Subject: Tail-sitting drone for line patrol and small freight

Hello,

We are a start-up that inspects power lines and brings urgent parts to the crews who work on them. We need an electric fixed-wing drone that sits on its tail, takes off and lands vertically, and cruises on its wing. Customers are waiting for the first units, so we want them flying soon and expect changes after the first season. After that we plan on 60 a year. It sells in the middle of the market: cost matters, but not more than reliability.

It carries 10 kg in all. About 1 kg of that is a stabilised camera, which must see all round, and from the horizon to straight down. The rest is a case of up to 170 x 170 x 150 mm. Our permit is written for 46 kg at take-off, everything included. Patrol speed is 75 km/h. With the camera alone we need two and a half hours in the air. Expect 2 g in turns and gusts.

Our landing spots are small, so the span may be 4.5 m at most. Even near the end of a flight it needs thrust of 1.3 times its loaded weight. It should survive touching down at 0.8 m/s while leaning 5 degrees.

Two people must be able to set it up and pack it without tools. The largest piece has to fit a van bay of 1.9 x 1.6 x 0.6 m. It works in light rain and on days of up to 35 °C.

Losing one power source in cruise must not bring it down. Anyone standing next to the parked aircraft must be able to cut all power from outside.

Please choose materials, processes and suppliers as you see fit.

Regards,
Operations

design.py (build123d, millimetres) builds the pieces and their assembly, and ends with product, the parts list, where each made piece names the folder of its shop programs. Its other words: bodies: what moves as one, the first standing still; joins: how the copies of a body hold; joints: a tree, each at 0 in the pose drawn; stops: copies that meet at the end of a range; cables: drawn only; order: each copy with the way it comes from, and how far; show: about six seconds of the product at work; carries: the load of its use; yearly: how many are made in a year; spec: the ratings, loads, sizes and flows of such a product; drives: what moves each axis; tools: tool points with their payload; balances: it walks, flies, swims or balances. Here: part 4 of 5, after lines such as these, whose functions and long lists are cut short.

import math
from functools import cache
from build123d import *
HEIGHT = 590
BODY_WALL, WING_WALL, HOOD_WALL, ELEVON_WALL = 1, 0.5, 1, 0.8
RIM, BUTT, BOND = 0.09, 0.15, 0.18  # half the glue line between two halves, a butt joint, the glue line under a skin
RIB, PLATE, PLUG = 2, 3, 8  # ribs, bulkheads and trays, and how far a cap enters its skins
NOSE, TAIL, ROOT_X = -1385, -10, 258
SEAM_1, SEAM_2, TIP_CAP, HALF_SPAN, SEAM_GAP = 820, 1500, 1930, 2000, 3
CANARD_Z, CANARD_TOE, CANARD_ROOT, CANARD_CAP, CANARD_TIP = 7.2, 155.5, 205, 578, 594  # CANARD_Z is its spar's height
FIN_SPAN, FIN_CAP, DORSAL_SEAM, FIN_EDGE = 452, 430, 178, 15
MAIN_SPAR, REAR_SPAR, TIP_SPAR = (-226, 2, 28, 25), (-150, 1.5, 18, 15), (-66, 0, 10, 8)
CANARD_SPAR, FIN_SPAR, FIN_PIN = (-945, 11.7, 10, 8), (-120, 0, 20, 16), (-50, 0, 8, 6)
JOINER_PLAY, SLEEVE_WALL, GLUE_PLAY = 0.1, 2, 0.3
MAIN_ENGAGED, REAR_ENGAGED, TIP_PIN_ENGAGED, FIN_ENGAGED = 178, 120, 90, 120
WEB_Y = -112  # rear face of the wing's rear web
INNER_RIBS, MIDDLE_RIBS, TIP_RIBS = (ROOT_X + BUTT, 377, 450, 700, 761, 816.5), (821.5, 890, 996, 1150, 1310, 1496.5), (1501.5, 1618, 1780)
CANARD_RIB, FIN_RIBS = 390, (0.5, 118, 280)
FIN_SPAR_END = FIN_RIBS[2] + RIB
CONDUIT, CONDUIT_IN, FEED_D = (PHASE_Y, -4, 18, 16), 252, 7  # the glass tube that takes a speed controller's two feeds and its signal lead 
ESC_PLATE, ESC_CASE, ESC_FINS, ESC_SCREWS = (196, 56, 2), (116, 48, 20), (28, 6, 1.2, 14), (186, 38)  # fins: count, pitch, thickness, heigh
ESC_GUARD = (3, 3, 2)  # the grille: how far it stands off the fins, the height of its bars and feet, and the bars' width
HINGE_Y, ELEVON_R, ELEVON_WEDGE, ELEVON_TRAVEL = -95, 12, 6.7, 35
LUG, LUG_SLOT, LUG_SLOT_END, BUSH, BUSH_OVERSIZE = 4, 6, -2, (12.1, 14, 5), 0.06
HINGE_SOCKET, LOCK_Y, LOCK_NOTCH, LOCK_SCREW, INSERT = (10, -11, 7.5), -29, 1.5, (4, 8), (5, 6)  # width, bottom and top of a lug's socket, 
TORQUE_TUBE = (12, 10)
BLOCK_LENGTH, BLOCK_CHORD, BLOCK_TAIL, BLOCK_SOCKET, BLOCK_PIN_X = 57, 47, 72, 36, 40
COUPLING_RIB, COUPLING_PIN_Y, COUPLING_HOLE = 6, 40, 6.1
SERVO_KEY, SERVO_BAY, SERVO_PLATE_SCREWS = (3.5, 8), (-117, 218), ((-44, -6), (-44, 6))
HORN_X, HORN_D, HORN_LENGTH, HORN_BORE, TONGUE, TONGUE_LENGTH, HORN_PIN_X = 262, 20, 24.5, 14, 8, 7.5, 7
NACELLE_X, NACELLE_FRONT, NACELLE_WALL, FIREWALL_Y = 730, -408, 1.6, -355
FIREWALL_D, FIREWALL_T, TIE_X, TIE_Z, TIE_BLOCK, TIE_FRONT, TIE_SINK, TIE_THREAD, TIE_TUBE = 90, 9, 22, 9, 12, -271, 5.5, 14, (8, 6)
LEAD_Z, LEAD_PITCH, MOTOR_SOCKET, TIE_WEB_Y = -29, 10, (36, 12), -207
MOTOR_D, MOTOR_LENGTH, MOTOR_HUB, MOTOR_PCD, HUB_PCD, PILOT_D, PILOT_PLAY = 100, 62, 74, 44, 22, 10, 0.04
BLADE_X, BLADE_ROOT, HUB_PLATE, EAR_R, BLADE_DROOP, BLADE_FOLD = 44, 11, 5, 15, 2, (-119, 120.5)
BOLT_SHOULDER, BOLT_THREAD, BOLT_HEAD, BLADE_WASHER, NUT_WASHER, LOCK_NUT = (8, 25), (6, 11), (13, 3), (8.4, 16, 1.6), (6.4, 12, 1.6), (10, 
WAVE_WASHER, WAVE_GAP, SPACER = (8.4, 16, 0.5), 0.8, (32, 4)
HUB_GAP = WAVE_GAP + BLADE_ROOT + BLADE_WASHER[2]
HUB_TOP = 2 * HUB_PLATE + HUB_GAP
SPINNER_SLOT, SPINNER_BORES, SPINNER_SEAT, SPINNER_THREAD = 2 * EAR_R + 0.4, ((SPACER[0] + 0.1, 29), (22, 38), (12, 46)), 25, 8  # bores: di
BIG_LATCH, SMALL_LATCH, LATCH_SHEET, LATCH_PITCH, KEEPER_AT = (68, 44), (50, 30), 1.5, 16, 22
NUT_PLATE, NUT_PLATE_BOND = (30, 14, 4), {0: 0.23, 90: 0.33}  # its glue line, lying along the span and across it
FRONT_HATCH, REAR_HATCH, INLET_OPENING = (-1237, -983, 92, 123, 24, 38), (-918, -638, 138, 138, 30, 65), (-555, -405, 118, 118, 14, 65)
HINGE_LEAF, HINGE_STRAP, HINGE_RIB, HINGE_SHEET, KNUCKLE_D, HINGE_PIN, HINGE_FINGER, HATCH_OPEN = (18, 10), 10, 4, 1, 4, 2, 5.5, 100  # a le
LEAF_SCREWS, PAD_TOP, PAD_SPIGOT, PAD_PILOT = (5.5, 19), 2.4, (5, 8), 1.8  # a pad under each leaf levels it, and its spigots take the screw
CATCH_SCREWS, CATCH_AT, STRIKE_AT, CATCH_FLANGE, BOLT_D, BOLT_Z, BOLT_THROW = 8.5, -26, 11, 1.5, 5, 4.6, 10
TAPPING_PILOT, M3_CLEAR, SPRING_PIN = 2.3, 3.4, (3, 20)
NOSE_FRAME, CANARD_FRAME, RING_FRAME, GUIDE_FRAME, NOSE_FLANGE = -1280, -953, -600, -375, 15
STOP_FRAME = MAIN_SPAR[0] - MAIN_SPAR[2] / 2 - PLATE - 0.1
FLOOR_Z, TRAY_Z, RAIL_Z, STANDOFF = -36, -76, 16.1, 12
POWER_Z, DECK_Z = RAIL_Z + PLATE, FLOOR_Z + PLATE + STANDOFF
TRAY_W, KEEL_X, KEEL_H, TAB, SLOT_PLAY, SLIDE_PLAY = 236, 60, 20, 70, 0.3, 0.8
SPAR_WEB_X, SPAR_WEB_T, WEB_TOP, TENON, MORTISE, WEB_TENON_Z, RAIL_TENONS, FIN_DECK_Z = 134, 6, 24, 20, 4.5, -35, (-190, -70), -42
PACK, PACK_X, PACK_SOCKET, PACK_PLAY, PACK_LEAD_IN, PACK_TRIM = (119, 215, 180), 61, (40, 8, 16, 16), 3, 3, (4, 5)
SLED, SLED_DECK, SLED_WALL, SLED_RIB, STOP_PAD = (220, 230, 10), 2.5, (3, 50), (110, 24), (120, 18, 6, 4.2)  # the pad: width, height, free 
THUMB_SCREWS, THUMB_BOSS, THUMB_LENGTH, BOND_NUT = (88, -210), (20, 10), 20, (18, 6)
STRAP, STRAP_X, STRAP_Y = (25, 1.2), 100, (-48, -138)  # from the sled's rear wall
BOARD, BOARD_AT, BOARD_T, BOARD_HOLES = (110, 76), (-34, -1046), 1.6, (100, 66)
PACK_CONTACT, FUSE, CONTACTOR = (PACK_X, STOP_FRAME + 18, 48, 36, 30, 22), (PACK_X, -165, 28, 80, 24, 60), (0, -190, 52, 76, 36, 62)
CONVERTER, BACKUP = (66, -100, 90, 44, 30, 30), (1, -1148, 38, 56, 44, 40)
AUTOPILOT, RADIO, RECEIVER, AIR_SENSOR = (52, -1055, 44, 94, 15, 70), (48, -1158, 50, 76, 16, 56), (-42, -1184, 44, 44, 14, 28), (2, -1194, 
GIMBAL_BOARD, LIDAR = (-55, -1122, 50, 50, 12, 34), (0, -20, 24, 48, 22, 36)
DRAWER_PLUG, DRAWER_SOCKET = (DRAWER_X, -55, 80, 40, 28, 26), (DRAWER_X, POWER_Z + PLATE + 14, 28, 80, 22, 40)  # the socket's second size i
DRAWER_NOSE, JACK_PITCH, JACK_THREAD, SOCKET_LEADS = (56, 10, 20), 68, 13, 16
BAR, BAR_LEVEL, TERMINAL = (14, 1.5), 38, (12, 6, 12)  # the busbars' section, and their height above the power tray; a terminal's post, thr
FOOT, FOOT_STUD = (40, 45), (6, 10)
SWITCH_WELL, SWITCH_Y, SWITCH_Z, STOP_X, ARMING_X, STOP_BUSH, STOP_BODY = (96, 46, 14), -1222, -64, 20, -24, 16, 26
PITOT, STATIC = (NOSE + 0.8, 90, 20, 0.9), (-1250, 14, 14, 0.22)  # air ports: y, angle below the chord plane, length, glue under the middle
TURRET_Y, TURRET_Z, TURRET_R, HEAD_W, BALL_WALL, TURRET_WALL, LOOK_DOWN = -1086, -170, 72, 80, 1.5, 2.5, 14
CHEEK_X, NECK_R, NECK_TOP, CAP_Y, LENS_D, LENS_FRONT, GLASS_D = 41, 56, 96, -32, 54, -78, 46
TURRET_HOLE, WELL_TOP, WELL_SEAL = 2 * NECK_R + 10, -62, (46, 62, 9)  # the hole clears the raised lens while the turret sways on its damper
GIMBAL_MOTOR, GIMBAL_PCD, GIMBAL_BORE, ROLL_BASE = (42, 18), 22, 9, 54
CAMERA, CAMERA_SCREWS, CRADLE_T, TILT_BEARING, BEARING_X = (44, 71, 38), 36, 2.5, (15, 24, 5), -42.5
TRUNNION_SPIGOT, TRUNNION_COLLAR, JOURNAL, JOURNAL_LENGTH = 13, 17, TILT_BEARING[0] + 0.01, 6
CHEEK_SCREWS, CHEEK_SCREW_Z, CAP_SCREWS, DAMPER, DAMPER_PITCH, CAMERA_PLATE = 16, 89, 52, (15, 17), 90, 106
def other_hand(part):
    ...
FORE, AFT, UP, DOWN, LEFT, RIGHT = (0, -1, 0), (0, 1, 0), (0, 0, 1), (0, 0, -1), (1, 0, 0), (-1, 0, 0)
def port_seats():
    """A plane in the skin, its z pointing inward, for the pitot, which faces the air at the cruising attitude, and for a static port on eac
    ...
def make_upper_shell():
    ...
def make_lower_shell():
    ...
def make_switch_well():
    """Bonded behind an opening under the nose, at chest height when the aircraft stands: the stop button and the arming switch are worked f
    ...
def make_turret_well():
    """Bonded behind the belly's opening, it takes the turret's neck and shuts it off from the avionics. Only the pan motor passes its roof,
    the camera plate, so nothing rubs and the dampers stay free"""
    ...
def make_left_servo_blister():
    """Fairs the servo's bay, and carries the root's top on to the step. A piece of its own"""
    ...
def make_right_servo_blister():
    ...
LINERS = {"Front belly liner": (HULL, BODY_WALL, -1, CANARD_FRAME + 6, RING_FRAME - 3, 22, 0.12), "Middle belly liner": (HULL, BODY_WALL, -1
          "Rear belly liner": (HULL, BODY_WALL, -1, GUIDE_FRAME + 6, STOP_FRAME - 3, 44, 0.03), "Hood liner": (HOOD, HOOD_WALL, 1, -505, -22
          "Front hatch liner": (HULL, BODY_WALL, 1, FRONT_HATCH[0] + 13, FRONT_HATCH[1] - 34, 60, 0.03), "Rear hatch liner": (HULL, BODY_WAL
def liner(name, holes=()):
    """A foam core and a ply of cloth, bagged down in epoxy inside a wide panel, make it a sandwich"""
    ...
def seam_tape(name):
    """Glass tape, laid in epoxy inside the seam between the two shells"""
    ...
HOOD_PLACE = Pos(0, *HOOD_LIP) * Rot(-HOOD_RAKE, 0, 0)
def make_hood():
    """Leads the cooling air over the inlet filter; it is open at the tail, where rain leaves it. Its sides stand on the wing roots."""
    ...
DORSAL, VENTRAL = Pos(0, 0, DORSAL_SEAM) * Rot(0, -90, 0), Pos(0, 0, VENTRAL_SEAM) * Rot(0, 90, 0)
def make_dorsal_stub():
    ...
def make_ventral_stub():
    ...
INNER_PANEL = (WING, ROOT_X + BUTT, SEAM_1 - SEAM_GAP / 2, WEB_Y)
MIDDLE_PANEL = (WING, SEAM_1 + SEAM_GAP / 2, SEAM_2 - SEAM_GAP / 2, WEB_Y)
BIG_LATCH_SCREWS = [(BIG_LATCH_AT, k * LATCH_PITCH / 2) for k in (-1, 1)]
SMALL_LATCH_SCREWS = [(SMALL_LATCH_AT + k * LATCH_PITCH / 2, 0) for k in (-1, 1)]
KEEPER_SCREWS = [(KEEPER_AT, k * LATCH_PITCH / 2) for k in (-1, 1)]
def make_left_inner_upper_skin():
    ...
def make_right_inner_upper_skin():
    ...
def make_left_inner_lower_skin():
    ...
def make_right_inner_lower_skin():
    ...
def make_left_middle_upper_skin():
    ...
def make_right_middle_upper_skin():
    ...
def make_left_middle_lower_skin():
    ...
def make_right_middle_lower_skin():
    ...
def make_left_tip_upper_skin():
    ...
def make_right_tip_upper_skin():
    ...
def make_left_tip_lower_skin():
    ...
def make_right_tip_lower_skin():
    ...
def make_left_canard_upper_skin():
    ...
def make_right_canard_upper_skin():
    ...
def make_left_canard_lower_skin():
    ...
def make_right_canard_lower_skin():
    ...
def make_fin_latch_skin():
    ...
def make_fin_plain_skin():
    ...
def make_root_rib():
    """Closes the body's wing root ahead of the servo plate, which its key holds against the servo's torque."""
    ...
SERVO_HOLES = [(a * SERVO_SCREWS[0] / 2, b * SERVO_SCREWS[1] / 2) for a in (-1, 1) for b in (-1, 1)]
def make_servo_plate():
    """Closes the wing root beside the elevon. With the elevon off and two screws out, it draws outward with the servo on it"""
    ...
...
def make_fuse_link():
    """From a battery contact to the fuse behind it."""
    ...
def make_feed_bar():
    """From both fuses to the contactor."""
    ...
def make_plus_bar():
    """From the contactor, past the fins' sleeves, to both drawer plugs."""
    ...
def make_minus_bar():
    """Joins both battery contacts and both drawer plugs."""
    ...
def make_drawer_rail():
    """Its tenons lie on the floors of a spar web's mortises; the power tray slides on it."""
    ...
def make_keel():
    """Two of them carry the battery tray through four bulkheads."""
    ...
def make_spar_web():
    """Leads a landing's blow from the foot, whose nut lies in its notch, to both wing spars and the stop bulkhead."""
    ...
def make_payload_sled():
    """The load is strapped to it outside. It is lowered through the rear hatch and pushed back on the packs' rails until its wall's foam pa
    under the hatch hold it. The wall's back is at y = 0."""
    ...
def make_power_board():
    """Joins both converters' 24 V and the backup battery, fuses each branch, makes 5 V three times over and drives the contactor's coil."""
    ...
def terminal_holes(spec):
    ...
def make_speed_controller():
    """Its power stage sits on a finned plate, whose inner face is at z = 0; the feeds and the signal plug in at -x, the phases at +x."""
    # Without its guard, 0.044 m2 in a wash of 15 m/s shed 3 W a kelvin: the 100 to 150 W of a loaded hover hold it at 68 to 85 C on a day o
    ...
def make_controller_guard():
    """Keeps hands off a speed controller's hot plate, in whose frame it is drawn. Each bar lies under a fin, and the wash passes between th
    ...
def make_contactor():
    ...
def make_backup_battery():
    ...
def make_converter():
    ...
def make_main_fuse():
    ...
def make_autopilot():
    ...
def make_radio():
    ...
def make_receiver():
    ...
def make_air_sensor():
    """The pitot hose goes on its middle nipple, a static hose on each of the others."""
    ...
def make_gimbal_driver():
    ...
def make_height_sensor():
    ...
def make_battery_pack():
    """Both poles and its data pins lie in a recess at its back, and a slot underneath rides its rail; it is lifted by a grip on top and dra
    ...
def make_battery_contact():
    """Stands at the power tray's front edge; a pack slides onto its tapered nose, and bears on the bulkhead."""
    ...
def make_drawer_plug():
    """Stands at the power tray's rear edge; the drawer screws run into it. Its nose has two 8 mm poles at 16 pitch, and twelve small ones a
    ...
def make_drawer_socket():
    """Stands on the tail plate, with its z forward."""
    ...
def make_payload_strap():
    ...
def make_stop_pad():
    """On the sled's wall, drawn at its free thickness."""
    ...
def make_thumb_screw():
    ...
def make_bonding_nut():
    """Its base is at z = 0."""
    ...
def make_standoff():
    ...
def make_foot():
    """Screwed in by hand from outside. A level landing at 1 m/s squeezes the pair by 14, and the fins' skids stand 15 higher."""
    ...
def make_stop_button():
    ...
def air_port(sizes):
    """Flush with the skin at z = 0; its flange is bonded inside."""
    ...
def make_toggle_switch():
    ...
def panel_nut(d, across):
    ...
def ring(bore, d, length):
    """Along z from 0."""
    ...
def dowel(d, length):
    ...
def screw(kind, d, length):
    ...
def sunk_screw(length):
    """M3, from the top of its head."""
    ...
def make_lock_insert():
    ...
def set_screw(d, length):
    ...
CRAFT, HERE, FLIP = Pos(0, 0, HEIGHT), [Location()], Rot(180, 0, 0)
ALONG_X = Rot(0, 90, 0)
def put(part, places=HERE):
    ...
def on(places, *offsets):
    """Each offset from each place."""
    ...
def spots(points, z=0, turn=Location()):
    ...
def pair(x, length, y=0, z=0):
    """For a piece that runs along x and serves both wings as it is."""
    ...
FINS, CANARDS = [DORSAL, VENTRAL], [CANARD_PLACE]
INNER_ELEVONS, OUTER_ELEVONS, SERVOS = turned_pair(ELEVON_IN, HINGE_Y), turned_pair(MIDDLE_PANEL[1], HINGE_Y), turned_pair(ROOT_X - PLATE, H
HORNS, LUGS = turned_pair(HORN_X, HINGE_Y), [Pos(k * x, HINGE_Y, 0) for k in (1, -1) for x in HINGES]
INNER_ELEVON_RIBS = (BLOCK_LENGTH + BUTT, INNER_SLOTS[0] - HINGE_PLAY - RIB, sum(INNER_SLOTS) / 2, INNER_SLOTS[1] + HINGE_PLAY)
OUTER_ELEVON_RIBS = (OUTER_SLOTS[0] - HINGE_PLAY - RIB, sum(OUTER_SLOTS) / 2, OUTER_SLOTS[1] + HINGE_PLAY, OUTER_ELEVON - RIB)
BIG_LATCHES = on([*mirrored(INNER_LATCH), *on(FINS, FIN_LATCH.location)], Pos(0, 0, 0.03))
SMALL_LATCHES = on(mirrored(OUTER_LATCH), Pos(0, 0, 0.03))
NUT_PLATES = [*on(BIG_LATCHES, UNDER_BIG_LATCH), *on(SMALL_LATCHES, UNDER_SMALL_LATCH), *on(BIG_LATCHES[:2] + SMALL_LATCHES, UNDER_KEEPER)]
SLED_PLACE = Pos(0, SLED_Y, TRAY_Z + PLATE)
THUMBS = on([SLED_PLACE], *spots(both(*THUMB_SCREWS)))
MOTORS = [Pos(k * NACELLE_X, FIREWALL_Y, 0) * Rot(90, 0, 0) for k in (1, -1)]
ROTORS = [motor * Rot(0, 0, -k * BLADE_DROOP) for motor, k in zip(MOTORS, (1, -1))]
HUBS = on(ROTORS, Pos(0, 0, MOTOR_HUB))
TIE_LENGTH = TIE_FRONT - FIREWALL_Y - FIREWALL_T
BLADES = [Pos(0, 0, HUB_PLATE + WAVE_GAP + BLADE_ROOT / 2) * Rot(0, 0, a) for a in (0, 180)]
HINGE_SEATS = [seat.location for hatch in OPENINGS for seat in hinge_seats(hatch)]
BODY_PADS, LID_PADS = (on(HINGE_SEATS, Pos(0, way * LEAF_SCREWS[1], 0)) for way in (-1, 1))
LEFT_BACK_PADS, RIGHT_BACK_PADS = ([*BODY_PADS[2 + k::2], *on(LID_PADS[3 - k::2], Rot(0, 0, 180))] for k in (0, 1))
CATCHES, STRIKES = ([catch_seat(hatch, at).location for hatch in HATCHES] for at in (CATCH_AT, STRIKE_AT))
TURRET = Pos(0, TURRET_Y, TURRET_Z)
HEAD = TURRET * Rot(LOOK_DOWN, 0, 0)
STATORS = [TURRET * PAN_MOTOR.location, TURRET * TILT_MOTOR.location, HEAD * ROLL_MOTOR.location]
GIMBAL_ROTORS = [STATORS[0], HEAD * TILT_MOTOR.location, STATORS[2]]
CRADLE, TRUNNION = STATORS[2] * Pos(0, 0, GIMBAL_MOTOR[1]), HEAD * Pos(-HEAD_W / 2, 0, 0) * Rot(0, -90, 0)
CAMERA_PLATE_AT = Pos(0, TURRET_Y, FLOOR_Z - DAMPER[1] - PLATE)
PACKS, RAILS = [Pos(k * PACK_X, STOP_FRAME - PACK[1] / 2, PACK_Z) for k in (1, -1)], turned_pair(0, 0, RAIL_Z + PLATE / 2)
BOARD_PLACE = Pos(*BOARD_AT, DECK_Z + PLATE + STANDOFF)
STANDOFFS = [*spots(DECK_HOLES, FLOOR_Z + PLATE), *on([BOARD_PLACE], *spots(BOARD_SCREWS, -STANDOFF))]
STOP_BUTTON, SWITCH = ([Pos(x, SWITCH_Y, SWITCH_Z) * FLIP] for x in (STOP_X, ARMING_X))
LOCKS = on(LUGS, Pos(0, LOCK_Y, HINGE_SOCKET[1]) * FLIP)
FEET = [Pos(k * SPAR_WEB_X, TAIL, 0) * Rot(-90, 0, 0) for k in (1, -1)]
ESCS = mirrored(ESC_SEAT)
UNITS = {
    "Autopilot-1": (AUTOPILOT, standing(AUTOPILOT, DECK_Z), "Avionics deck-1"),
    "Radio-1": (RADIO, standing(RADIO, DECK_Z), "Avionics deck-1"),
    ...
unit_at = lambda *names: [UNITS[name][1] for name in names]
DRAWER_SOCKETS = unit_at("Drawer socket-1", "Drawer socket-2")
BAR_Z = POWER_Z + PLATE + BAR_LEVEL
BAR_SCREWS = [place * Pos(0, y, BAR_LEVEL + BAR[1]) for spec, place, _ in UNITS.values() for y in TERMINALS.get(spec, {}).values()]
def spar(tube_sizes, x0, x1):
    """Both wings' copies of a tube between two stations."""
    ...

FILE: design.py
def joiners(tube_sizes, engaged, *seams):
    length = 2 * engaged + 1
    return put(joiner(tube_sizes, length), [place for x in seams for place in pair(x - SEAM_GAP / 2 - engaged, length, *tube_sizes[:2])])


if __name__ == "__main__":
    assembly = Compound(children=[
        *put(make_lower_shell()),  # Lower shell
        *put(make_upper_shell()),  # Upper shell
        *put(make_hood(), [HOOD_PLACE]),  # Hood
        *put(seam_tape("nose")),  # Left nose tape
        *put(other_hand(seam_tape("nose"))),  # Right nose tape
        *put(seam_tape("side")),  # Left side tape
        *put(other_hand(seam_tape("side"))),  # Right side tape
        *put(seam_tape("root")),  # Left root tape
        *put(other_hand(seam_tape("root"))),  # Right root tape
        *put(liner("Front belly liner")),  # Front belly liner
        *put(liner("Middle belly liner")),  # Middle belly liner
        *put(liner("Rear belly liner")),  # Rear belly liner
        *put(liner("Hood liner")),  # Hood liner
        *put(make_left_servo_blister()),  # Left servo blister
        *put(make_right_servo_blister()),  # Right servo blister
        *put(make_dorsal_stub(), [DORSAL]),  # Dorsal stub
        *put(make_ventral_stub(), [VENTRAL]),  # Ventral stub
        *put(make_nose_bulkhead(), [Pos(0, NOSE_FRAME, 0)]),  # Nose bulkhead
        *put(make_canard_bulkhead(), [Pos(0, CANARD_FRAME, 0)]),  # Canard bulkhead
        *put(make_ring_bulkhead(), [Pos(0, RING_FRAME, 0)]),  # Ring bulkhead
        *put(make_guide_bulkhead(), [Pos(0, GUIDE_FRAME, 0)]),  # Guide bulkhead
        *put(make_stop_bulkhead(), [Pos(0, STOP_FRAME, 0)]),  # Stop bulkhead
        *put(make_tail_plate(), [Pos(0, TAIL - PLATE, 0)]),  # Tail plate
        *put(make_payload_floor(), [Pos(0, 0, FLOOR_Z)]),  # Payload floor
        *put(make_battery_tray(), [Pos(0, 0, TRAY_Z)]),  # Battery tray
        *put(make_avionics_deck(), [Pos(0, 0, DECK_Z)]),  # Avionics deck
        *put(make_power_tray(), [Pos(0, 0, POWER_Z)]),  # Power tray
        *put(make_drawer_rail(), RAILS),  # Drawer rail
        *put(screw("button", 4, 35), on(DRAWER_SOCKETS, *spots([(0, -JACK_PITCH / 2), (0, JACK_PITCH / 2)], -PLATE, FLIP))),  # Drawer screw
        *put(make_keel(), pair(KEEL_X, 0)),  # Keel
        *put(make_spar_web(), pair(SPAR_WEB_X, 0)),  # Spar web
        *put(make_foot(), FEET),  # Foot
        *put(make_bonding_nut(), on(FEET + THUMBS, Pos(0, 0, -PLATE))),  # Bonding nut
        *put(make_fin_deck(), [Pos(0, 0, FIN_DECK_Z)]),  # Fin deck

        *spar(MAIN_SPAR, -INNER_PANEL[2], INNER_PANEL[2]),  # Main spar
        *spar(REAR_SPAR, -INNER_PANEL[2], INNER_PANEL[2]),  # Rear spar
        *spar(MAIN_SPAR, INNER_PANEL[2], MIDDLE_RIBS[2] + RIB),  # Main sleeve
        *spar(REAR_SPAR, INNER_PANEL[2], MIDDLE_PANEL[2]),  # Middle spar
        *spar(REAR_SPAR, MIDDLE_PANEL[2], TIP_RIBS[1] + RIB),  # Tip sleeve
        *spar(TIP_SPAR, MIDDLE_PANEL[2] - TIP_PIN_ENGAGED, TIP_CAP),  # Tip spar
        *joiners(MAIN_SPAR, MAIN_ENGAGED, SEAM_1),  # Main joiner
        *joiners(REAR_SPAR, REAR_ENGAGED, SEAM_1, SEAM_2),  # Rear joiner
        *put(make_root_rib(), pair(ROOT_X - PLATE, PLATE)),  # Root rib
        *put(make_inner_rib(0), pair(INNER_RIBS[0], RIB)),  # Inner rib A
        *put(make_inner_rib(1), pair(INNER_RIBS[1], RIB)),  # Inner rib B
        *put(make_inner_rib(2), pair(INNER_RIBS[2], RIB)),  # Inner rib C
        *put(make_inner_rib(3), pair(INNER_RIBS[3], RIB)),  # Inner rib D
        *put(make_inner_rib(4), pair(INNER_RIBS[4], RIB)),  # Inner rib E
        *put(make_inner_rib(5), pair(INNER_RIBS[5], RIB)),  # Inner rib F
        *put(make_middle_rib(0), pair(MIDDLE_RIBS[0], RIB)),  # Middle rib A
        *put(make_middle_rib(1), pair(MIDDLE_RIBS[1], RIB)),  # Middle rib B
        *put(make_middle_rib(2), pair(MIDDLE_RIBS[2], RIB)),  # Middle rib C
        *put(make_middle_rib(3), pair(MIDDLE_RIBS[3], RIB)),  # Middle rib D
        *put(make_middle_rib(4), pair(MIDDLE_RIBS[4], RIB)),  # Middle rib E
        *put(make_middle_rib(5), pair(MIDDLE_RIBS[5], RIB)),  # Middle rib F
        *put(make_tip_rib(0), pair(TIP_RIBS[0], RIB)),  # Tip rib A
        *put(make_tip_rib(1), pair(TIP_RIBS[1], RIB)),  # Tip rib B
        *put(make_tip_rib(2), pair(TIP_RIBS[2], RIB)),  # Tip rib C
        *put(make_inner_web(), on([Pos(0, WEB_Y - RIB / 2, 0)], Location(), Rot(0, 0, 180))),  # Inner web
        *put(make_middle_web(), on([Pos(0, WEB_Y - RIB / 2, 0)], Location(), Rot(0, 0, 180))),  # Middle web
        *put(make_tie_web(), on([Pos(0, TIE_WEB_Y, 0)], Location(), Rot(0, 0, 180))),  # Tie web
        *put(tube(*CONDUIT[2:], CONDUIT_LENGTH), pair(CONDUIT_IN, CONDUIT_LENGTH, *CONDUIT[:2])),  # Conduit
        *put(make_left_controller_bay()),  # Left controller bay
        *put(make_right_controller_bay()),  # Right controller bay
        *put(make_left_inner_upper_skin()),  # Left inner upper skin
        *put(make_left_inner_lower_skin()),  # Left inner lower skin
        *put(make_right_inner_upper_skin()),  # Right inner upper skin
        *put(make_right_inner_lower_skin()),  # Right inner lower skin
        *put(make_left_middle_upper_skin()),  # Left middle upper skin
        *put(make_left_middle_lower_skin()),  # Left middle lower skin
        *put(make_right_middle_upper_skin()),  # Right middle upper skin
        *put(make_right_middle_lower_skin()),  # Right middle lower skin
        *put(make_left_tip_upper_skin()),  # Left tip upper skin
        *put(make_left_tip_lower_skin()),  # Left tip lower skin
        *put(make_right_tip_upper_skin()),  # Right tip upper skin
        *put(make_right_tip_lower_skin()),  # Right tip lower skin
        *put(make_left_canard_upper_skin(), CANARDS),  # Left canard upper skin
        *put(make_left_canard_lower_skin(), CANARDS),  # Left canard lower skin
        *put(make_right_canard_upper_skin(), CANARDS),  # Right canard upper skin
        *put(make_right_canard_lower_skin(), CANARDS),  # Right canard lower skin
        *put(make_left_panel_tail()),  # Left panel tail
        *put(make_right_panel_tail()),  # Right panel tail
        *put(make_left_wing_cap()),  # Left wing cap
        *put(make_right_wing_cap()),  # Right wing cap
        *put(make_left_inner_core()),  # Left inner core
        *put(other_hand(make_left_inner_core())),  # Right inner core
        *put(make_left_middle_core()),  # Left middle core
        *put(other_hand(make_left_middle_core())),  # Right middle core
        *put(make_left_tip_core()),  # Left tip core
        *put(other_hand(make_left_tip_core())),  # Right tip core

        *put(tube(*CANARD_SPAR[2:], 2 * CANARD_CAP), on(CANARDS, Pos(-CANARD_CAP, *CANARD_SPAR[:2]))),  # Canard spar
        *put(make_canard_rib(), on(CANARDS, *pair(CANARD_RIB, RIB))),  # Canard rib
        *put(make_left_canard_root(), CANARDS),  # Left canard root
        *put(make_right_canard_root(), CANARDS),  # Right canard root
        *put(make_left_canard_cap(), CANARDS),  # Left canard cap
        *put(make_right_canard_cap(), CANARDS),  # Right canard cap
        *put(make_left_canard_core(), CANARDS),  # Left canard core
        *put(other_hand(make_left_canard_core()), CANARDS),  # Right canard core

        *put(make_fin_latch_skin(), FINS),  # Fin latch skin
        *put(make_fin_plain_skin(), FINS),  # Fin plain skin
        *put(make_fin_cap(), FINS),  # Fin cap
        *put(make_fin_core(), FINS),  # Fin core
        *put(make_fin_rib(0), on(FINS, Pos(FIN_RIBS[0], 0, 0))),  # Fin rib A
        *put(make_fin_rib(1), on(FINS, Pos(FIN_RIBS[1], 0, 0))),  # Fin rib B
        *put(make_fin_rib(2), on(FINS, Pos(FIN_RIBS[2], 0, 0))),  # Fin rib C
        *put(tube(*FIN_SPAR[2:], FIN_ENGAGED + FIN_SPAR_END), on(FINS, Pos(-FIN_ENGAGED, FIN_SPAR[0], 0))),  # Fin spar
        *put(tube(*FIN_PIN[2:], FIN_ENGAGED + FIN_RIBS[1] + RIB), on(FINS, Pos(-FIN_ENGAGED, FIN_PIN[0], 0))),  # Fin pin
        *put(sleeve(FIN_SPAR), [Pos(0, FIN_SPAR[0], DORSAL_SEAM + FIN_RIBS[0]) * ALONG_X]),  # Fin spar sleeve
        *put(sleeve(FIN_PIN), [Pos(0, FIN_PIN[0], DORSAL_SEAM + FIN_RIBS[0]) * ALONG_X]),  # Fin pin sleeve

        *put(make_large_latch(), BIG_LATCHES),  # Large latch
        *put(keeper(BIG_LATCH[1] - 4), BIG_LATCHES),  # Large keeper
        *put(make_small_latch(), SMALL_LATCHES),  # Small latch
        *put(keeper(SMALL_LATCH[1]), SMALL_LATCHES),  # Small keeper
        *put(make_nut_plate(), NUT_PLATES),  # Nut plate
        *put(screw("button", 3, 8), [*on(BIG_LATCHES, *spots(BIG_LATCH_SCREWS, LATCH_SHEET)), *on(SMALL_LATCHES, *spots(SMALL_LATCH_SCREWS, LATCH_SHEET))]),  # Latch screw
        *put(screw("button", 3, 8), on(BIG_LATCHES[:2] + SMALL_LATCHES, *spots(KEEPER_SCREWS, LATCH_SHEET))),  # Keeper screw
        *put(screw("pan", 2.9, 9.5), on(BIG_LATCHES[2:], *spots(KEEPER_SCREWS, LATCH_SHEET))),  # Stub screw

        *put(make_left_servo_bay()),  # Left servo bay
        *put(make_right_servo_bay()),  # Right servo bay
        *put(make_servo_plate(), pair(ROOT_X - PLATE, PLATE)),  # Servo plate
        *put(screw("pan", 2.9, 13), on(SERVOS, *(Pos(PLATE, y - HINGE_Y, z) * ALONG_X for y, z in SERVO_PLATE_SCREWS))),  # Plate screw
        *put(make_servo_case(), SERVOS),  # Servo case
        *put(make_servo_output(), SERVOS),  # Servo output
        *put(screw("cap", 3, 8), on(SERVOS, *(Pos(PLATE, y, z) * ALONG_X for y, z in SERVO_HOLES))),  # Servo screw
        *put(make_servo_horn(), HORNS),  # Servo horn
        *put(make_drive_block(), INNER_ELEVONS),  # Drive block
        *put(spring_pin(), [*on(INNER_ELEVONS, Pos(BLOCK_PIN_X, 0, -SPRING_PIN[1] / 2)), *on(HORNS, Pos(HORN_PIN_X, 0, -SPRING_PIN[1] / 2))]),  # Cross pin
        *put(make_inner_elevon_skin(), INNER_ELEVONS),  # Inner elevon skin
        *put(make_outer_elevon_skin(), OUTER_ELEVONS),  # Outer elevon skin
        *put(make_inner_edge_strip(), INNER_ELEVONS),  # Inner edge strip
        *put(make_outer_edge_strip(), OUTER_ELEVONS),  # Outer edge strip
        *put(make_inner_torque_tube(), INNER_ELEVONS),  # Inner torque tube
        *put(tube(*TORQUE_TUBE, OUTER_ELEVON), OUTER_ELEVONS),  # Outer torque tube
        *put(make_elevon_rib(), [*on(INNER_ELEVONS, *(Pos(x, 0, 0) for x in INNER_ELEVON_RIBS)), *on(OUTER_ELEVONS, *(Pos(x, 0, 0) for x in OUTER_ELEVON_RIBS))]),  # Elevon rib
        *put(make_coupling_rib(), [*on(INNER_ELEVONS, Pos(INNER_ELEVON - COUPLING_RIB, 0, 0)), *OUTER_ELEVONS]),  # Coupling rib
        *put(dowel(6, 16), on(INNER_ELEVONS, Pos(INNER_ELEVON - COUPLING_RIB, COUPLING_PIN_Y, 0) * ALONG_X)),  # Coupling pin
        *put(make_hinge_lug(), LUGS),  # Hinge lug
        *put(ring(BUSH[0], BUSH[1] + BUSH_OVERSIZE, BUSH[2]), on(LUGS, Pos(-BUSH[2] / 2, 0, 0) * ALONG_X)),  # Hinge bush
        *put(make_hinge_socket(), LUGS),  # Hinge socket
        *put(make_hinge_shoe(), LUGS),  # Hinge shoe
        *put(make_lock_insert(), LOCKS),  # Lock insert
        *put(set_screw(*LOCK_SCREW), LOCKS),  # Lock screw

        *put(make_left_nacelle()),  # Left nacelle
        *put(make_right_nacelle()),  # Right nacelle
        *put(make_tie_block(), [Pos(k * NACELLE_X + k * x, *MAIN_SPAR[:2]) for k in (1, -1) for x in (-TIE_X, TIE_X)]),  # Tie block
        *put(ring(*TIE_TUBE[::-1], TIE_LENGTH), on(MOTORS, *spots(TIE_SCREWS, FIREWALL_Y - TIE_FRONT))),  # Tie tube
        *put(make_firewall(), MOTORS),  # Firewall
        *put(screw("cap", 5, 90), on(MOTORS, *spots(TIE_SCREWS, -TIE_SINK))),  # Tie screw
        *put(make_motor_stator(), MOTORS),  # Motor stator
        *put(ring(MOTOR_BEARING[0] + 0.04, *MOTOR_BEARING[1:]), on(MOTORS, *(Pos(0, 0, z) for z in MOTOR_BEARINGS))),  # Motor bearing
        *put(make_motor_rotor(), ROTORS),  # Motor rotor
        *put(screw("cap", 4, 12), on(MOTORS, *spots(MOTOR_SCREWS, 4))),  # Motor screw
        *put(make_hub_plate(), [*HUBS, *on(HUBS, Pos(0, 0, HUB_PLATE + HUB_GAP))]),  # Hub plate
        *put(make_hub_spacer(), on(HUBS, Pos(0, 0, HUB_PLATE))),  # Hub spacer
        *put(make_left_blade(), on(HUBS[:1], *BLADES)),  # Left blade
        *put(make_right_blade(), on(HUBS[1:], *BLADES)),  # Right blade
        *put(screw("cap", 4, 30), on(HUBS, *spots(HUB_SCREWS, HUB_TOP))),  # Hub screw
        *put(ring(*WAVE_WASHER), on(HUBS, *spots(BLADE_BOLTS, HUB_PLATE + (WAVE_GAP - WAVE_WASHER[2]) / 2))),  # Wave washer
        *put(ring(*BLADE_WASHER), on(HUBS, *spots(BLADE_BOLTS, HUB_PLATE + WAVE_GAP + BLADE_ROOT))),  # Thrust washer
        *put(ring(*BLADE_WASHER), on(HUBS, *spots(BLADE_BOLTS, HUB_TOP))),  # Blade washer
        *put(make_blade_bolt(), on(HUBS, *spots(BLADE_BOLTS, HUB_TOP + BLADE_WASHER[2]))),  # Blade bolt
        *put(ring(*NUT_WASHER), on(HUBS, *spots(BLADE_BOLTS, 0, FLIP))),  # Nut washer
        *put(make_lock_nut(), on(HUBS, *spots(BLADE_BOLTS, -NUT_WASHER[2], FLIP))),  # Blade nut
        *put(make_spinner(), HUBS),  # Spinner
        *put(sunk_screw(16), on(HUBS, *(Pos(0, k * SPINNER_SEAT, HUB_TOP / 2) * Rot(-k * 90, 0, 0) for k in (1, -1)))),  # Spinner screw

        *put(make_front_hatch_frame()),  # Front hatch frame
        *put(make_rear_hatch_frame()),  # Rear hatch frame
        *put(make_inlet_frame()),  # Inlet frame
        *put(gasket(FRONT_HATCH)),  # Front gasket
        *put(gasket(REAR_HATCH)),  # Rear gasket
        *put(make_front_hatch()),  # Front hatch
        *put(make_rear_hatch()),  # Rear hatch
        *put(make_inlet_panel()),  # Inlet panel
        *put(make_inlet_filter()),  # Inlet filter
        *put(liner("Front hatch liner", spigot_holes(FRONT_HATCH, 1))),  # Front hatch liner
        *put(liner("Rear hatch liner", spigot_holes(REAR_HATCH, 1))),  # Rear hatch liner
        *put(make_stay_eye(), [lid_eye(hatch).location for hatch in HATCHES]),  # Stay eye
        *put(make_left_nose_body_pad(), BODY_PADS[:1]),  # Left nose body pad
        *put(make_right_nose_body_pad(), BODY_PADS[1:2]),  # Right nose body pad
        *put(make_left_nose_lid_pad(), LID_PADS[:1]),  # Left nose lid pad
        *put(make_right_nose_lid_pad(), LID_PADS[1:2]),  # Right nose lid pad
        *put(make_left_back_pad(), LEFT_BACK_PADS),  # Left back pad
        *put(make_right_back_pad(), RIGHT_BACK_PADS),  # Right back pad
        *put(hinge_leaf(-1), HINGE_SEATS),  # Hinge body leaf
        *put(hinge_leaf(1), HINGE_SEATS),  # Hinge lid leaf
        *put(screw("pan", 2.2, 9.5), on(HINGE_SEATS, *spots(leaf_screws(-1), PAD_TOP + HINGE_SHEET))),  # Body leaf screw
        *put(screw("pan", 2.2, 9.5), on(HINGE_SEATS, *spots(leaf_screws(1), PAD_TOP + HINGE_SHEET))),  # Lid leaf screw
        *put(make_catch_block(), on(CATCHES, Pos(0, 0, -BODY_WALL - BOND - 0.12))),  # Catch block
        *put(make_catch_housing(), CATCHES),  # Catch housing
        *put(make_catch_bolt(), CATCHES),  # Catch bolt
        *put(make_catch_strike(), STRIKES),  # Catch strike
        *put(screw("pan", 2.9, 9.5), on(CATCHES, *spots(CATCH_PAIR, CATCH_FLANGE))),  # Catch screw
        *put(screw("pan", 2.9, 9.5), on(STRIKES, *spots(CATCH_PAIR, CATCH_FLANGE))),  # Strike screw

        *put(make_turret_well()),  # Turret well
        *put(ring(*WELL_SEAL), [Pos(0, TURRET_Y, WELL_TOP)]),  # Well seal
        *put(make_camera_plate(), [CAMERA_PLATE_AT]),  # Camera plate
        *put(make_damper(), on([CAMERA_PLATE_AT], *spots(DAMPERS, PLATE))),  # Damper
        *put(screw("button", 3, 8), on([CAMERA_PLATE_AT], *spots(DAMPERS, 0, FLIP), *spots(DAMPERS, DAMPER[1] + 2 * PLATE))),  # Damper screw
        *put(make_gimbal_stator(), STATORS),  # Gimbal stator
        *put(make_gimbal_rotor(), GIMBAL_ROTORS),  # Gimbal rotor
        *put(screw("cap", 2.5, 6), [*on(STATORS[:1], *spots(GIMBAL_SCREWS, -PLATE, FLIP)), *on(STATORS[1:], *spots(GIMBAL_SCREWS, -TURRET_WALL, FLIP))]),  # Stator screw
        *put(screw("cap", 2.5, 6), on(GIMBAL_ROTORS, *spots(GIMBAL_SCREWS, GIMBAL_MOTOR[1] + TURRET_WALL))),  # Rotor screw
        *put(make_slip_ring_case(), STATORS[:1]),  # Slip ring case
        *put(make_slip_ring_rotor(), STATORS[:1]),  # Slip ring rotor
        *put(make_yoke_bridge(), [TURRET]),  # Yoke bridge
        *put(make_motor_cheek(), [TURRET]),  # Motor cheek
        *put(make_bearing_cheek(), [TURRET]),  # Bearing cheek
        *put(screw("pan", 2.9, 9.5), [TURRET * Pos(a * CHEEK_SEAT, b * CHEEK_SCREWS, CHEEK_SCREW_Z) * Rot(0, a * 90, 0) for a in (1, -1) for b in (1, -1)]),  # Cheek screw
        *put(make_bearing_housing(), [TURRET * Pos(-CHEEK_X, 0, 0) * ALONG_X]),  # Bearing housing
        *put(ring(18.1, *TILT_BEARING[1:]), [TURRET * Pos(BEARING_X, 0, 0) * Rot(0, -90, 0)]),  # Tilt bearing outer
        *put(ring(TILT_BEARING[0], 17.9, TILT_BEARING[2]), [TURRET * Pos(BEARING_X, 0, 0) * Rot(0, -90, 0)]),  # Tilt bearing inner
        *put(make_head_cup(), [HEAD]),  # Head cup
        *put(make_trunnion(), [TRUNNION]),  # Trunnion
        *put(ring(GIMBAL_BORE - 1.5, GIMBAL_BORE + 0.1, TURRET_WALL + COLLAR_LENGTH + JOURNAL_LENGTH), [TRUNNION * Pos(0, 0, -TURRET_WALL)]),  # Trunnion grommet
        *put(make_head_cap(), [HEAD]),  # Head cap
        *put(screw("pan", 2.9, 9.5), [HEAD * Pos(0, CAP_SEAT, k * CAP_SCREWS) * Rot(90, 0, 0) for k in (1, -1)]),  # Cap screw
        *put(ring(0, GLASS_D, 2), [HEAD * Pos(0, LENS_FRONT + 5, 0) * Rot(90, 0, 0)]),  # Window
        *put(make_camera_cradle(), [CRADLE]),  # Camera cradle
        *put(make_camera_block(), [CRADLE * Pos(0, 0, CRADLE_T)]),  # Camera
        *put(screw("cap", 2.5, 6), on([CRADLE], *spots(CAMERA_HOLES, 0, FLIP))),  # Camera screw

        *put(make_battery_pack(), PACKS),  # Battery pack
        *put(make_pack_trim(), [Pos(0, GUIDE_FRAME, 0)]),  # Pack trim
        *put(make_pack_rail(), pair(PACK_X, 0, 0, TRAY_Z + PLATE)),  # Pack rail
        *put(make_payload_sled(), [SLED_PLACE]),  # Payload sled
        *put(make_payload_strap(), on([SLED_PLACE], *(Pos(0, y, SLED[2] - SLED_DECK / 2) for y in STRAP_Y))),  # Payload strap
        *put(make_battery_contact(), unit_at("Battery contact-1", "Battery contact-2")),  # Battery contact
        *put(make_stop_pad(), [SLED_PLACE]),  # Stop pad
        *put(make_thumb_screw(), on(THUMBS, Pos(0, 0, THUMB_BOSS[1]))),  # Thumb screw
        *put(make_drawer_plug(), unit_at("Drawer plug-1", "Drawer plug-2")),  # Drawer plug
        *put(make_drawer_socket(), DRAWER_SOCKETS),  # Drawer socket
        *put(make_power_board(), [BOARD_PLACE]),  # Power board
        *put(make_standoff(), STANDOFFS),  # Standoff
        *put(screw("button", 3, 8), on(STANDOFFS, Pos(0, 0, -PLATE) * FLIP)),  # Standoff screw
        *put(screw("button", 3, 8), spots(DECK_HOLES, DECK_Z + PLATE)),  # Deck screw
        *put(screw("button", 3, 6), on([BOARD_PLACE], *spots(BOARD_SCREWS, BOARD_T))),  # Board screw
        *put(make_converter(), unit_at("Converter-1", "Converter-2")),  # Converter
        *put(make_main_fuse(), unit_at("Main fuse-1", "Main fuse-2")),  # Main fuse
        *put(make_autopilot(), unit_at("Autopilot-1")),  # Autopilot
        *put(make_radio(), unit_at("Radio-1")),  # Radio
        *put(make_speed_controller(), ESCS),  # Speed controller
        *put(make_controller_guard(), ESCS),  # Controller guard
        *put(screw("pan", 2.9, 13), on(ESCS, *spots(ESC_HOLES, -ESC_PLATE[2] - ESC_GUARD[1], FLIP))),  # Controller screw
        *put(make_contactor(), unit_at("Contactor-1")),  # Contactor
        *put(make_fuse_link(), pair(PACK_X, 0, 0, BAR_Z)),  # Fuse link
        *put(make_feed_bar(), [Pos(0, 0, BAR_Z)]),  # Feed bar
        *put(make_plus_bar(), [Pos(0, 0, BAR_Z)]),  # Plus bar
        *put(make_minus_bar(), [Pos(0, 0, BAR_Z)]),  # Minus bar
        *put(ring(*NUT_WASHER), BAR_SCREWS),  # Terminal washer
        *put(screw("button", TERMINAL[1], 10), on(BAR_SCREWS, Pos(0, 0, NUT_WASHER[2]))),  # Terminal screw
        *put(make_backup_battery(), unit_at("Backup battery-1")),  # Backup battery
        *put(make_receiver(), unit_at("Satellite receiver-1")),  # Satellite receiver
        *put(make_air_sensor(), unit_at("Air speed sensor-1")),  # Air speed sensor
        *put(make_gimbal_driver(), unit_at("Gimbal driver-1")),  # Gimbal driver
        *put(make_height_sensor(), unit_at("Height sensor-1")),  # Height sensor
        *put(screw("button", 3, 8), [place * Pos(0, k * spec[5] / 2, -PLATE) * FLIP for spec, place, _ in UNITS.values() for k in (-1, 1)]),  # Unit screw
        *put(make_toggle_switch(), SWITCH),  # Arming switch
        *put(panel_nut(6, 10), SWITCH),  # Switch nut
        *put(make_stop_button(), STOP_BUTTON),  # Stop button
        *put(panel_nut(STOP_BUSH, 19), on(STOP_BUTTON, Pos(0, 0, -PLATE) * FLIP)),  # Button nut
        *put(make_switch_well()),  # Switch well
        *put(air_port(STATIC), [seat.location for seat in port_seats()[1:]]),  # Static port
        *put(air_port(PITOT), [port_seats()[0].location]),  # Pitot tube
    ])


# ---------------------------------------------------------------- The product
BLUE, BLACK, GREY, BRIGHT = "#7890c8 paint", "#22252e paint", "#66729c paint", "#b4c4f4 paint"
HANDS = ("Left", "Right")
RIB_NAMES = {panel: [f"{panel} rib {letter}" for letter in "ABCDEF"[:len(ribs)]] for panel, ribs in (("Inner", INNER_RIBS), ("Middle", MIDDLE_RIBS), ("Tip", TIP_RIBS), ("Fin", FIN_RIBS))}


def made(material, finish, *names, **more):
    return {name: {"folder": name.lower().replace(" ", "_"), "material": material, "finish": finish, **more} for name in names}


def standard(size, *names):
    return {name: {"bought": size, **({"finish": "stainless steel"} if size.startswith(("ISO7380", "ISO10642", "TAPPING")) else {})} for name in names}


PITCHES = {2.5: 0.45, 3: 0.5, 4: 0.7, 6: 1, STOP_BUSH: 1}


def male(d, length, shank=0):
    """A thread down the z axis, below a plain shank."""
    return [{"male": True, "d": d, "pitch": PITCHES[d], "from": [0, 0, -shank], "to": [0, 0, -shank - length]}]


def bought(name, what, material, finish, grams, tapped=(), **more):
    """Tapped: diameter, start and end of each tapped hole."""
    holes = [{"male": False, "d": d, "pitch": PITCHES[d], "from": list(a), "to": list(b)} for d, a, b in tapped]
    return {name: {"bought": what, "material": material, "finish": finish, "grams": round(grams, 1), **({"threads": holes} if holes else {}), **more}}


def carbon(name, d, bore, length):
    return bought(name, f"carbon fibre tube {d:g} x {bore:g}, {length:.0f} long", "carbon fibre", "black plastic", math.pi / 4 * (d * d - bore * bore) * length * 0.00155)

def cased(name, spec, what, grams, finish="black plastic", material="aluminium", tapped=()):
    terminals = [(d, (x, y, z), (x, y, z - depth)) for (x, y, z), _, d, depth in terminal_holes(spec)]
    return bought(name, what, material, finish, grams, [*((3, (0, k * spec[5] / 2, 0), (0, k * spec[5] / 2, 7)) for k in (-1, 1)), *terminals, *tapped])


def poured(litres, *names):
    return {name: bought(name, f"rigid polyurethane pour foam, 35 g a litre: {litres} litres for the {name.lower()}", "foam", "#d8c890 foam", 35 * litres)[name] for name in names}


def taped(grams, *names):
    return {name: bought(name, f"glass fibre tape in epoxy, off the roll: {name.lower()}", "glass fibre", "#b8c0a8 plastic", grams, flexible=True)[name] for name in names}


def lined(cloth, finish, *names):
    what = "3 mm foam core and {} in epoxy, off the roll, 400 g/m2 in all: {} m2 for the {}"
    return {name: bought(name, what.format(cloth, LINERS[name][-1], name.lower()), "foam", finish, 400 * LINERS[name][-1])[name] for name in names}


def both_hands(*names):
    return [f"{hand} {name}" for name in names for hand in HANDS]


def copies(name, *numbers):
    return [f"{name}-{k}" for k in numbers]


def run(name, count, batch=0):
    """The batch-th run of so many copies."""
    return copies(name, *range(batch * count + 1, (batch + 1) * count + 1))


def lifted(p):
    return [round(v, 3) for v in Vector(p) + (0, 0, HEIGHT)]


def way(place, local=UP):
    """A direction of a place, in the product's frame."""
    return [round(v, 5) for v in (place * Pos(*local)).position - place.position]


MOTOR = "brushless outrunner motor 100 mm, stator 90 x 40, 24S, 75 rpm/V, 4.5 kW continuous and 8 kW for a minute, with built-in radial fan, class H winding and sealed bearings"
SERVO_NAME = "sealed brushless servo 24 V 50 W, 300:1 steel gears, magnetic sensor, 5 N m, cross-drilled shaft"
GIMBAL_NAME = "hollow-shaft brushless gimbal motor 42 mm, 24 V 8 W, with bearings and magnetic encoder"
HINGE_NAME = "stainless friction strap hinge 48 x 18 x 1, 0.15 N m, with stop finger"
CATCH_NAME, SLIP_RING_NAME = "spring bolt catch 5 mm", "capsule slip ring 14 x 17, 24 ways, 2 A"
LARGE_LATCH_NAME, SMALL_LATCH_NAME = (f"over-centre draw latch {width} wide, sprung to pull 150 N, with safety catch and keeper" for _, width in (BIG_LATCH, SMALL_LATCH))
pieces = {
    **made("PC", BLUE, "Lower shell", "Upper shell", "Front hatch", "Rear hatch", "Fin latch skin", "Fin plain skin", "Inner elevon skin", "Outer elevon skin",
           *both_hands(*(f"{panel} {side} skin" for panel in ("inner", "middle", "tip", "canard") for side in ("upper", "lower")))),
    **made("PC", BLUE, "Hood", inside=BLACK),
    **made("PC", "clear", "Inner edge strip", "Outer edge strip"),
    **made("PA12", BLUE, "Dorsal stub", "Ventral stub", "Fin cap", "Inlet panel", "Yoke bridge", "Motor cheek", "Bearing cheek", "Head cup", "Head cap", "Hinge shoe", "Switch well",
           *both_hands("panel tail", "wing cap", "canard root", "canard cap", "nacelle", "servo bay", "servo blister", "nose body pad", "nose lid pad", "back pad")),
    **made("PA12", "black plastic", "Nose bulkhead", "Hinge socket", "Front hatch frame", "Rear hatch frame", "Inlet frame", "Catch block", "Stay eye", "Turret well", "Payload sled", "Pack rail", "Controller guard",
           *both_hands("controller bay")),
    **made("plywood", "birch", "Canard bulkhead", "Ring bulkhead", "Guide bulkhead", "Stop bulkhead", "Payload floor", "Battery tray", "Fin deck", "Drawer rail", "Keel", "Spar web",
           "Avionics deck", "Inner web", "Middle web", "Tie web", "Canard rib", "Elevon rib", "Coupling rib", "Camera plate", *sum(RIB_NAMES.values(), [])),
    **made("plywood", BLUE, "Tail plate", "Root rib"),
    **made("phenolic laminate", "#2a2a2c plastic", "Power tray"),
    **made("phenolic laminate", BLUE, "Servo plate"),
    **made("aluminium 6061-T6", "aluminium", "Hinge lug", "Camera cradle"),
    **made("aluminium 6061-T6", "aluminium", "Nut plate", threads=[{"male": False, "d": 3, "pitch": 0.5, "from": [x, 0, 0], "to": [x, 0, NUT_PLATE[2]]} for x in (-LATCH_PITCH / 2, LATCH_PITCH / 2)]),
    **made("aluminium 6061-T6", "aluminium", "Firewall", "Tie block", "Servo horn", "Trunnion", "Bearing housing"),
    **made("aluminium 6061-T6", "#22252e anodised aluminium", "Drive block"),
    **made("aluminium 7075-T6", "#66729c anodised aluminium", "Hub plate", "Hub spacer"),
    **made("aluminium 6061-T6", "#66729c anodised aluminium", "Spinner"),
    **made("copper", "#c0281e paint", "Fuse link", "Feed bar", "Plus bar"),
    **made("copper", BLACK, "Minus bar"),
    **made("FR4", "green", "Power board"),

    **carbon("Main spar", *MAIN_SPAR[2:], 2 * INNER_PANEL[2]),
    **carbon("Rear spar", *REAR_SPAR[2:], 2 * INNER_PANEL[2]),
    **carbon("Main sleeve", *MAIN_SPAR[2:], MIDDLE_RIBS[2] + RIB - INNER_PANEL[2]),
    **carbon("Middle spar", *REAR_SPAR[2:], MIDDLE_PANEL[2] - INNER_PANEL[2]),
    **carbon("Tip sleeve", *REAR_SPAR[2:], TIP_RIBS[1] + RIB - MIDDLE_PANEL[2]),
    **carbon("Tip spar", *TIP_SPAR[2:], TIP_CAP + TIP_PIN_ENGAGED - MIDDLE_PANEL[2]),
    **carbon("Main joiner", MAIN_SPAR[3] - JOINER_PLAY, MAIN_SPAR[3] - 4, 2 * MAIN_ENGAGED + 1),
    **carbon("Rear joiner", REAR_SPAR[3] - JOINER_PLAY, REAR_SPAR[3] - 4, 2 * REAR_ENGAGED + 1),
    **carbon("Canard spar", *CANARD_SPAR[2:], 2 * CANARD_CAP),
    **carbon("Fin spar", *FIN_SPAR[2:], FIN_ENGAGED + FIN_SPAR_END),
    **carbon("Fin pin", *FIN_PIN[2:], FIN_ENGAGED + FIN_RIBS[1] + RIB),
    **carbon("Fin spar sleeve", FIN_SPAR[2] + 2 * SLEEVE_WALL, FIN_SPAR[2] + JOINER_PLAY, SLEEVE_LENGTH),
    **carbon("Fin pin sleeve", FIN_PIN[2] + 2 * SLEEVE_WALL, FIN_PIN[2] + JOINER_PLAY, SLEEVE_LENGTH),
    **carbon("Tie tube", *TIE_TUBE, TIE_LENGTH),
    **carbon("Inner torque tube", *TORQUE_TUBE, INNER_ELEVON - BLOCK_LENGTH + BLOCK_SOCKET),
    **carbon("Outer torque tube", *TORQUE_TUBE, OUTER_ELEVON),
    **bought("Conduit", f"glass fibre tube {CONDUIT[2]} x {CONDUIT[3]}, {CONDUIT_LENGTH:.0f} long", "glass fibre", "#b8c0a8 plastic", 22),
    **poured(3.5, *both_hands("inner core")), **poured(2.3, *both_hands("middle core")), **poured(1, *both_hands("tip core")),
    **poured(0.6, *both_hands("canard core")), **poured(1.3, "Fin core"),
    **lined("93 g/m2 carbon cloth", "#22252e plastic", *(name for name in LINERS if name != "Front hatch liner")),
    **lined("105 g/m2 glass cloth", "#b8c0a8 plastic", "Front hatch liner"),  # the satellite receiver sees the sky through it
    **taped(6, *both_hands("nose tape")), **taped(5, *both_hands("side tape")), **taped(4, *both_hands("root tape")),

    **bought("Motor stator", MOTOR, "steel", "copper", 930),
    **bought("Motor bearing", MOTOR, "steel", "steel", 21),
    **bought("Motor rotor", MOTOR, "steel", BLACK, 530, [(4, (x, y, MOTOR_HUB), (x, y, MOTOR_HUB - 11)) for x, y in HUB_SCREWS]),
    **bought("Left blade", "cambered carbon propeller blade 32 x 16 inch with 8 mm steel root bush, 5,400 rpm, anticlockwise", "carbon fibre", "#232a40 plastic", 85),
    **bought("Right blade", "cambered carbon propeller blade 32 x 16 inch with 8 mm steel root bush, 5,400 rpm, clockwise", "carbon fibre", "#232a40 plastic", 85),
    **bought("Servo case", SERVO_NAME, "aluminium", BLACK, 190, [(3, (0, y, z), (-7, y, z)) for y, z in SERVO_HOLES]),
    **bought("Servo output", SERVO_NAME, "steel", "steel", 15),
    **bought("Hinge bush", "polymer plain bearing 12 x 14 x 5", "acetal (POM)", "dark grey plastic", 0.3),
    **bought("Large latch", LARGE_LATCH_NAME, "aluminium", BRIGHT, 28),
    **bought("Large keeper", LARGE_LATCH_NAME, "aluminium", BRIGHT, 5),
    **bought("Small latch", SMALL_LATCH_NAME, "aluminium", BRIGHT, 15),
    **bought("Small keeper", SMALL_LATCH_NAME, "aluminium", BRIGHT, 4),
    **bought("Hinge body leaf", HINGE_NAME, "stainless steel", "stainless steel", 3.5),
    **bought("Hinge lid leaf", HINGE_NAME, "stainless steel", "stainless steel", 3),
    **bought("Cross pin", "slotted spring pin ISO8752 3 x 20, zinc flake coated", "spring steel", "zinc steel", 0.7),
    **bought("Catch housing", CATCH_NAME, "aluminium", BRIGHT, 8),
    **bought("Catch bolt", CATCH_NAME, "stainless steel", "stainless steel", 7),
    **bought("Catch strike", "strike for a 5 mm bolt", "aluminium", BRIGHT, 3),
    **bought("Front gasket", "self-adhesive closed-cell foam tape 6 x 3, 880 long", "foam", "black foam", 2),
    **bought("Rear gasket", "self-adhesive closed-cell foam tape 6 x 3, 1030 long", "foam", "black foam", 2),
    **bought("Inlet filter", "water-repellent open-cell filter mat 230 x 116 x 8 with peelable adhesive rim", "foam", "black foam", 6),
    **bought("Well seal", "self-adhesive closed-cell foam ring 46 x 62 x 9", "foam", "black foam", 1),
    **bought("Pack trim", "clip-on sponge edge trim 9 x 7, 590 long", "foam", "black foam", 8),
    **bought("Trunnion grommet", "silicone sleeve grommet 7.5 x 9 x 11", "silicone", "black rubber", 0.3),
    **bought("Foot", "rubber buffer 40 x 45, 160 N/mm, on a steel base with M6 stud", "rubber", "black rubber", 75, threads=male(*FOOT_STUD)),
    **bought("Bonding nut", "bonding nut M6 on an 18 base", "stainless steel", "stainless steel", 5, [(FOOT_STUD[0], (0, 0, 0), (0, 0, -BOND_NUT[1]))]),
    **bought("Thumb screw", "captive knurled thumb screw M6 x 20 with locking patch", "aluminium", "aluminium", 13, threads=male(FOOT_STUD[0], THUMB_LENGTH)),
    **bought("Damper", "silicone vibration mount 15 x 17, M3 both ends", "silicone", "black rubber", 4, [(3, (0, 0, 0), (0, 0, 6)), (3, (0, 0, DAMPER[1]), (0, 0, DAMPER[1] - 6))]),
    **bought("Gimbal stator", GIMBAL_NAME, "aluminium", "copper", 50, [(2.5, (x, y, 0), (x, y, 5)) for x, y in GIMBAL_SCREWS]),
    **bought("Gimbal rotor", GIMBAL_NAME, "aluminium", BLACK, 36, [(2.5, (x, y, GIMBAL_MOTOR[1]), (x, y, GIMBAL_MOTOR[1] - 4.5)) for x, y in GIMBAL_SCREWS]),
    **bought("Slip ring case", SLIP_RING_NAME, "ABS", "black plastic", 6),
    **bought("Slip ring rotor", SLIP_RING_NAME, "ABS", "black plastic", 2),
    **bought("Camera", "zoom block camera 24 V 5 W with video encoder and inertial sensor", "aluminium", "black plastic", 290, [(2.5, (x, y, 0), (x, y, 6)) for x, y in CAMERA_HOLES]),
    **bought("Window", "coated glass window 46 x 2", "glass", "clear", 8),
    **bought("Battery pack", "sealed lithium-ion battery pack 88.8 V 25 Ah, 125 A continuous, rated for parallel use, with BMS protection, remote switch ahead of poles and tap, thermistor and CAN", "lithium cells",
             "#30343c plastic", 9300),
    **bought("Payload strap", "webbing strap 25 x 1000 with cam buckle", "webbing", "#d05020 fabric", 35, flexible=True),
    **bought("Stop pad", "self-adhesive closed-cell foam strip 120 x 18 x 6", "foam", "black foam", 2),
    **bought("Standoff", "hexagon spacer M3 x 12, tapped through", "aluminium", "aluminium", 0.6, [(3, (0, 0, 0), (0, 0, STANDOFF))]),
    **bought("Pitot tube", "flush pitot tube 4 x 20 with bonding flange", "aluminium", BLUE, 2),
    **bought("Static port", "flush static port 4 x 14 with bonding flange", "aluminium", BLUE, 1),
    **bought("Blade bolt", "low-head shoulder screw 8 x 25, M6, class 10.9, zinc flake coated", "steel", GREY, 15, threads=male(*BOLT_THREAD, BOLT_SHOULDER[1])),
    **bought("Speed controller", "potted brushless motor controller (ESC) 150 V 150 A on a finned plate, IP67, with sealed plugs", "aluminium", "#404650 paint", 430),
    **cased("Battery contact", PACK_CONTACT, "sealed blind-mate anti-spark connector 150 V, floating by 2: two 150 A poles, a 10 A fused tap, two data pins and two for the pack's switch", 90, "#e0b020 plastic", "PA6"),
    **cased("Drawer plug", DRAWER_PLUG, "sealed blind-mate drawer plug 150 V: two 150 A poles and twelve of 10 A", 95, "#e0b020 plastic", "PA6",
            [(4, (x, DRAWER_PLUG[3] / 2, DRAWER_PLUG[4] / 2), (x, DRAWER_PLUG[3] / 2 - JACK_THREAD, DRAWER_PLUG[4] / 2)) for x in (-JACK_PITCH / 2, JACK_PITCH / 2)]),
    **cased("Drawer socket", DRAWER_SOCKET, "sealed blind-mate drawer socket 150 V: two 150 A poles and twelve of 10 A", 70, "#e0b020 plastic", "PA6"),
    **cased("Contactor", CONTACTOR, "sealed DC contactor 150 V 250 A with precharge, coil 24 V 3 W", 260, material="PA6"),
    **cased("Main fuse", FUSE, "fuse 150 V 150 A in sealed holder", 70, "#b02020 plastic", "PA6"),
    **cased("Converter", CONVERTER, "potted DC-DC converter 60 to 150 V in, 24 V 200 W out, with fused input and remote on", 190, "aluminium"),
    **cased("Backup battery", BACKUP, "lithium backup battery 18.5 V 1.3 Ah 10 A with BMS protection, thermistor and remote on", 180, "#3050a0 plastic", "lithium cells"),
    **cased("Autopilot", AUTOPILOT, "autopilot 5 V 3 W with gyroscopes and accelerometers", 75, "#e07020 plastic"),
    **cased("Radio", RADIO, "data and video radio 5 V 4 W with aerial", 95),
    **cased("Satellite receiver", RECEIVER, "satellite receiver with compass 5 V 0.5 W", 40, material="ABS"),
    **cased("Air speed sensor", AIR_SENSOR, "air speed sensor and barometer 5 V 0.1 W with pitot and static inlets", 10, material="ABS"),
    **cased("Gimbal driver", GIMBAL_BOARD, "three-axis gimbal motor driver 24 V 40 W", 40),
    **cased("Height sensor", LIDAR, "laser height sensor 5 V 0.7 W", 25, material="ABS"),

    # Every machine screw and set screw goes in with a thread locker that does not craze polycarbonate; it is no piece or join here
    **standard("ISO7380 M3x6", "Board screw"),
    **standard("ISO7380 M3x8", "Latch screw", "Keeper screw", "Damper screw", "Unit screw", "Standoff screw", "Deck screw"),
    **standard("ISO7380 M4x35", "Drawer screw"),
    **standard("ISO10642 M3x16", "Spinner screw"),
    **standard("ISO7380 M6x10", "Terminal screw"),  # each head is sealed with insulating lacquer
    **standard("ISO7089 M6", "Nut washer", "Terminal washer"),
    **standard("ISO7089 M8", "Blade washer"),
    **standard("NYLON M8", "Thrust washer"),
    **standard("DIN137 M8", "Wave washer"),
    **standard("ISO7040 M6", "Blade nut"),
    **standard("ISO4762 M2.5x6", "Stator screw", "Rotor screw", "Camera screw"),
    **standard("ISO4762 M3x8", "Servo screw"),
    **standard("ISO4762 M4x12", "Motor screw"),
    **standard("ISO4762 M4x30", "Hub screw"),
    **standard("ISO4762 M5x90", "Tie screw"),
    **standard("ISO4026 M4x8", "Lock screw"),
    **standard("TAPPING 2.2x9.5", "Body leaf screw", "Lid leaf screw"),
    **standard("TAPPING 2.9x9.5", "Stub screw", "Catch screw", "Strike screw", "Cheek screw", "Cap screw"),
    **standard("TAPPING 2.9x13", "Plate screw", "Controller screw"),
    **standard("ISO2338 6x16", "Coupling pin"),
    **standard("INSERT M4x6", "Lock insert"),
    **standard("BEARING 6802", "Tilt bearing outer", "Tilt bearing inner"),
    **standard("ISO4035 M6x0.75", "Switch nut"),
    **bought("Stop button", "sealed mushroom stop button 30, latching, three poles, 24 V 3 A, M16 x 1 bush", "PA6", "#c0281e plastic", 18, threads=male(STOP_BUSH, 12)),
    **bought("Button nut", "panel nut M16 x 1", "brass", "nickel", 3, [(STOP_BUSH, (0, 0, 0), (0, 0, 3))]),
    "Arming switch": {"bought": "sealed toggle switch 24 V 3 A with lit tip, M6 x 0.75 bush", "material": "PA6", "finish": "black plastic", "grams": 5,
                      "threads": [{"male": True, "d": 6, "pitch": 0.75, "from": [0, 0, -PLATE], "to": [0, 0, 5]}]},
}


# ---------------------------------------------------------------- What moves as one; k is 0 on the left and 1 on the right
def each(k, *names):
    return [f"{name}-{k + 1}" for name in names]


def only(*names):
    return each(0, *names)


def skins(k, panel):
    return only(*(f"{HANDS[k]} {panel} {side} skin" for side in ("upper", "lower")))


def pads(k, part):
    """Both hinge pads of hatch k, on the body or on the lid."""
    return each(k - 1 + 2 * (part == "lid"), *both_hands("back pad")) if k else only(*both_hands(f"nose {part} pad"))


LIDS, HATCH_FRAMES = only("Front hatch", "Rear hatch", "Inlet panel"), only("Front hatch frame", "Rear hatch frame", "Inlet frame")
GASKETS, LID_LINERS = only("Front gasket", "Rear gasket"), only("Front hatch liner", "Rear hatch liner")
bodies = {"frame": only("Lower shell")}
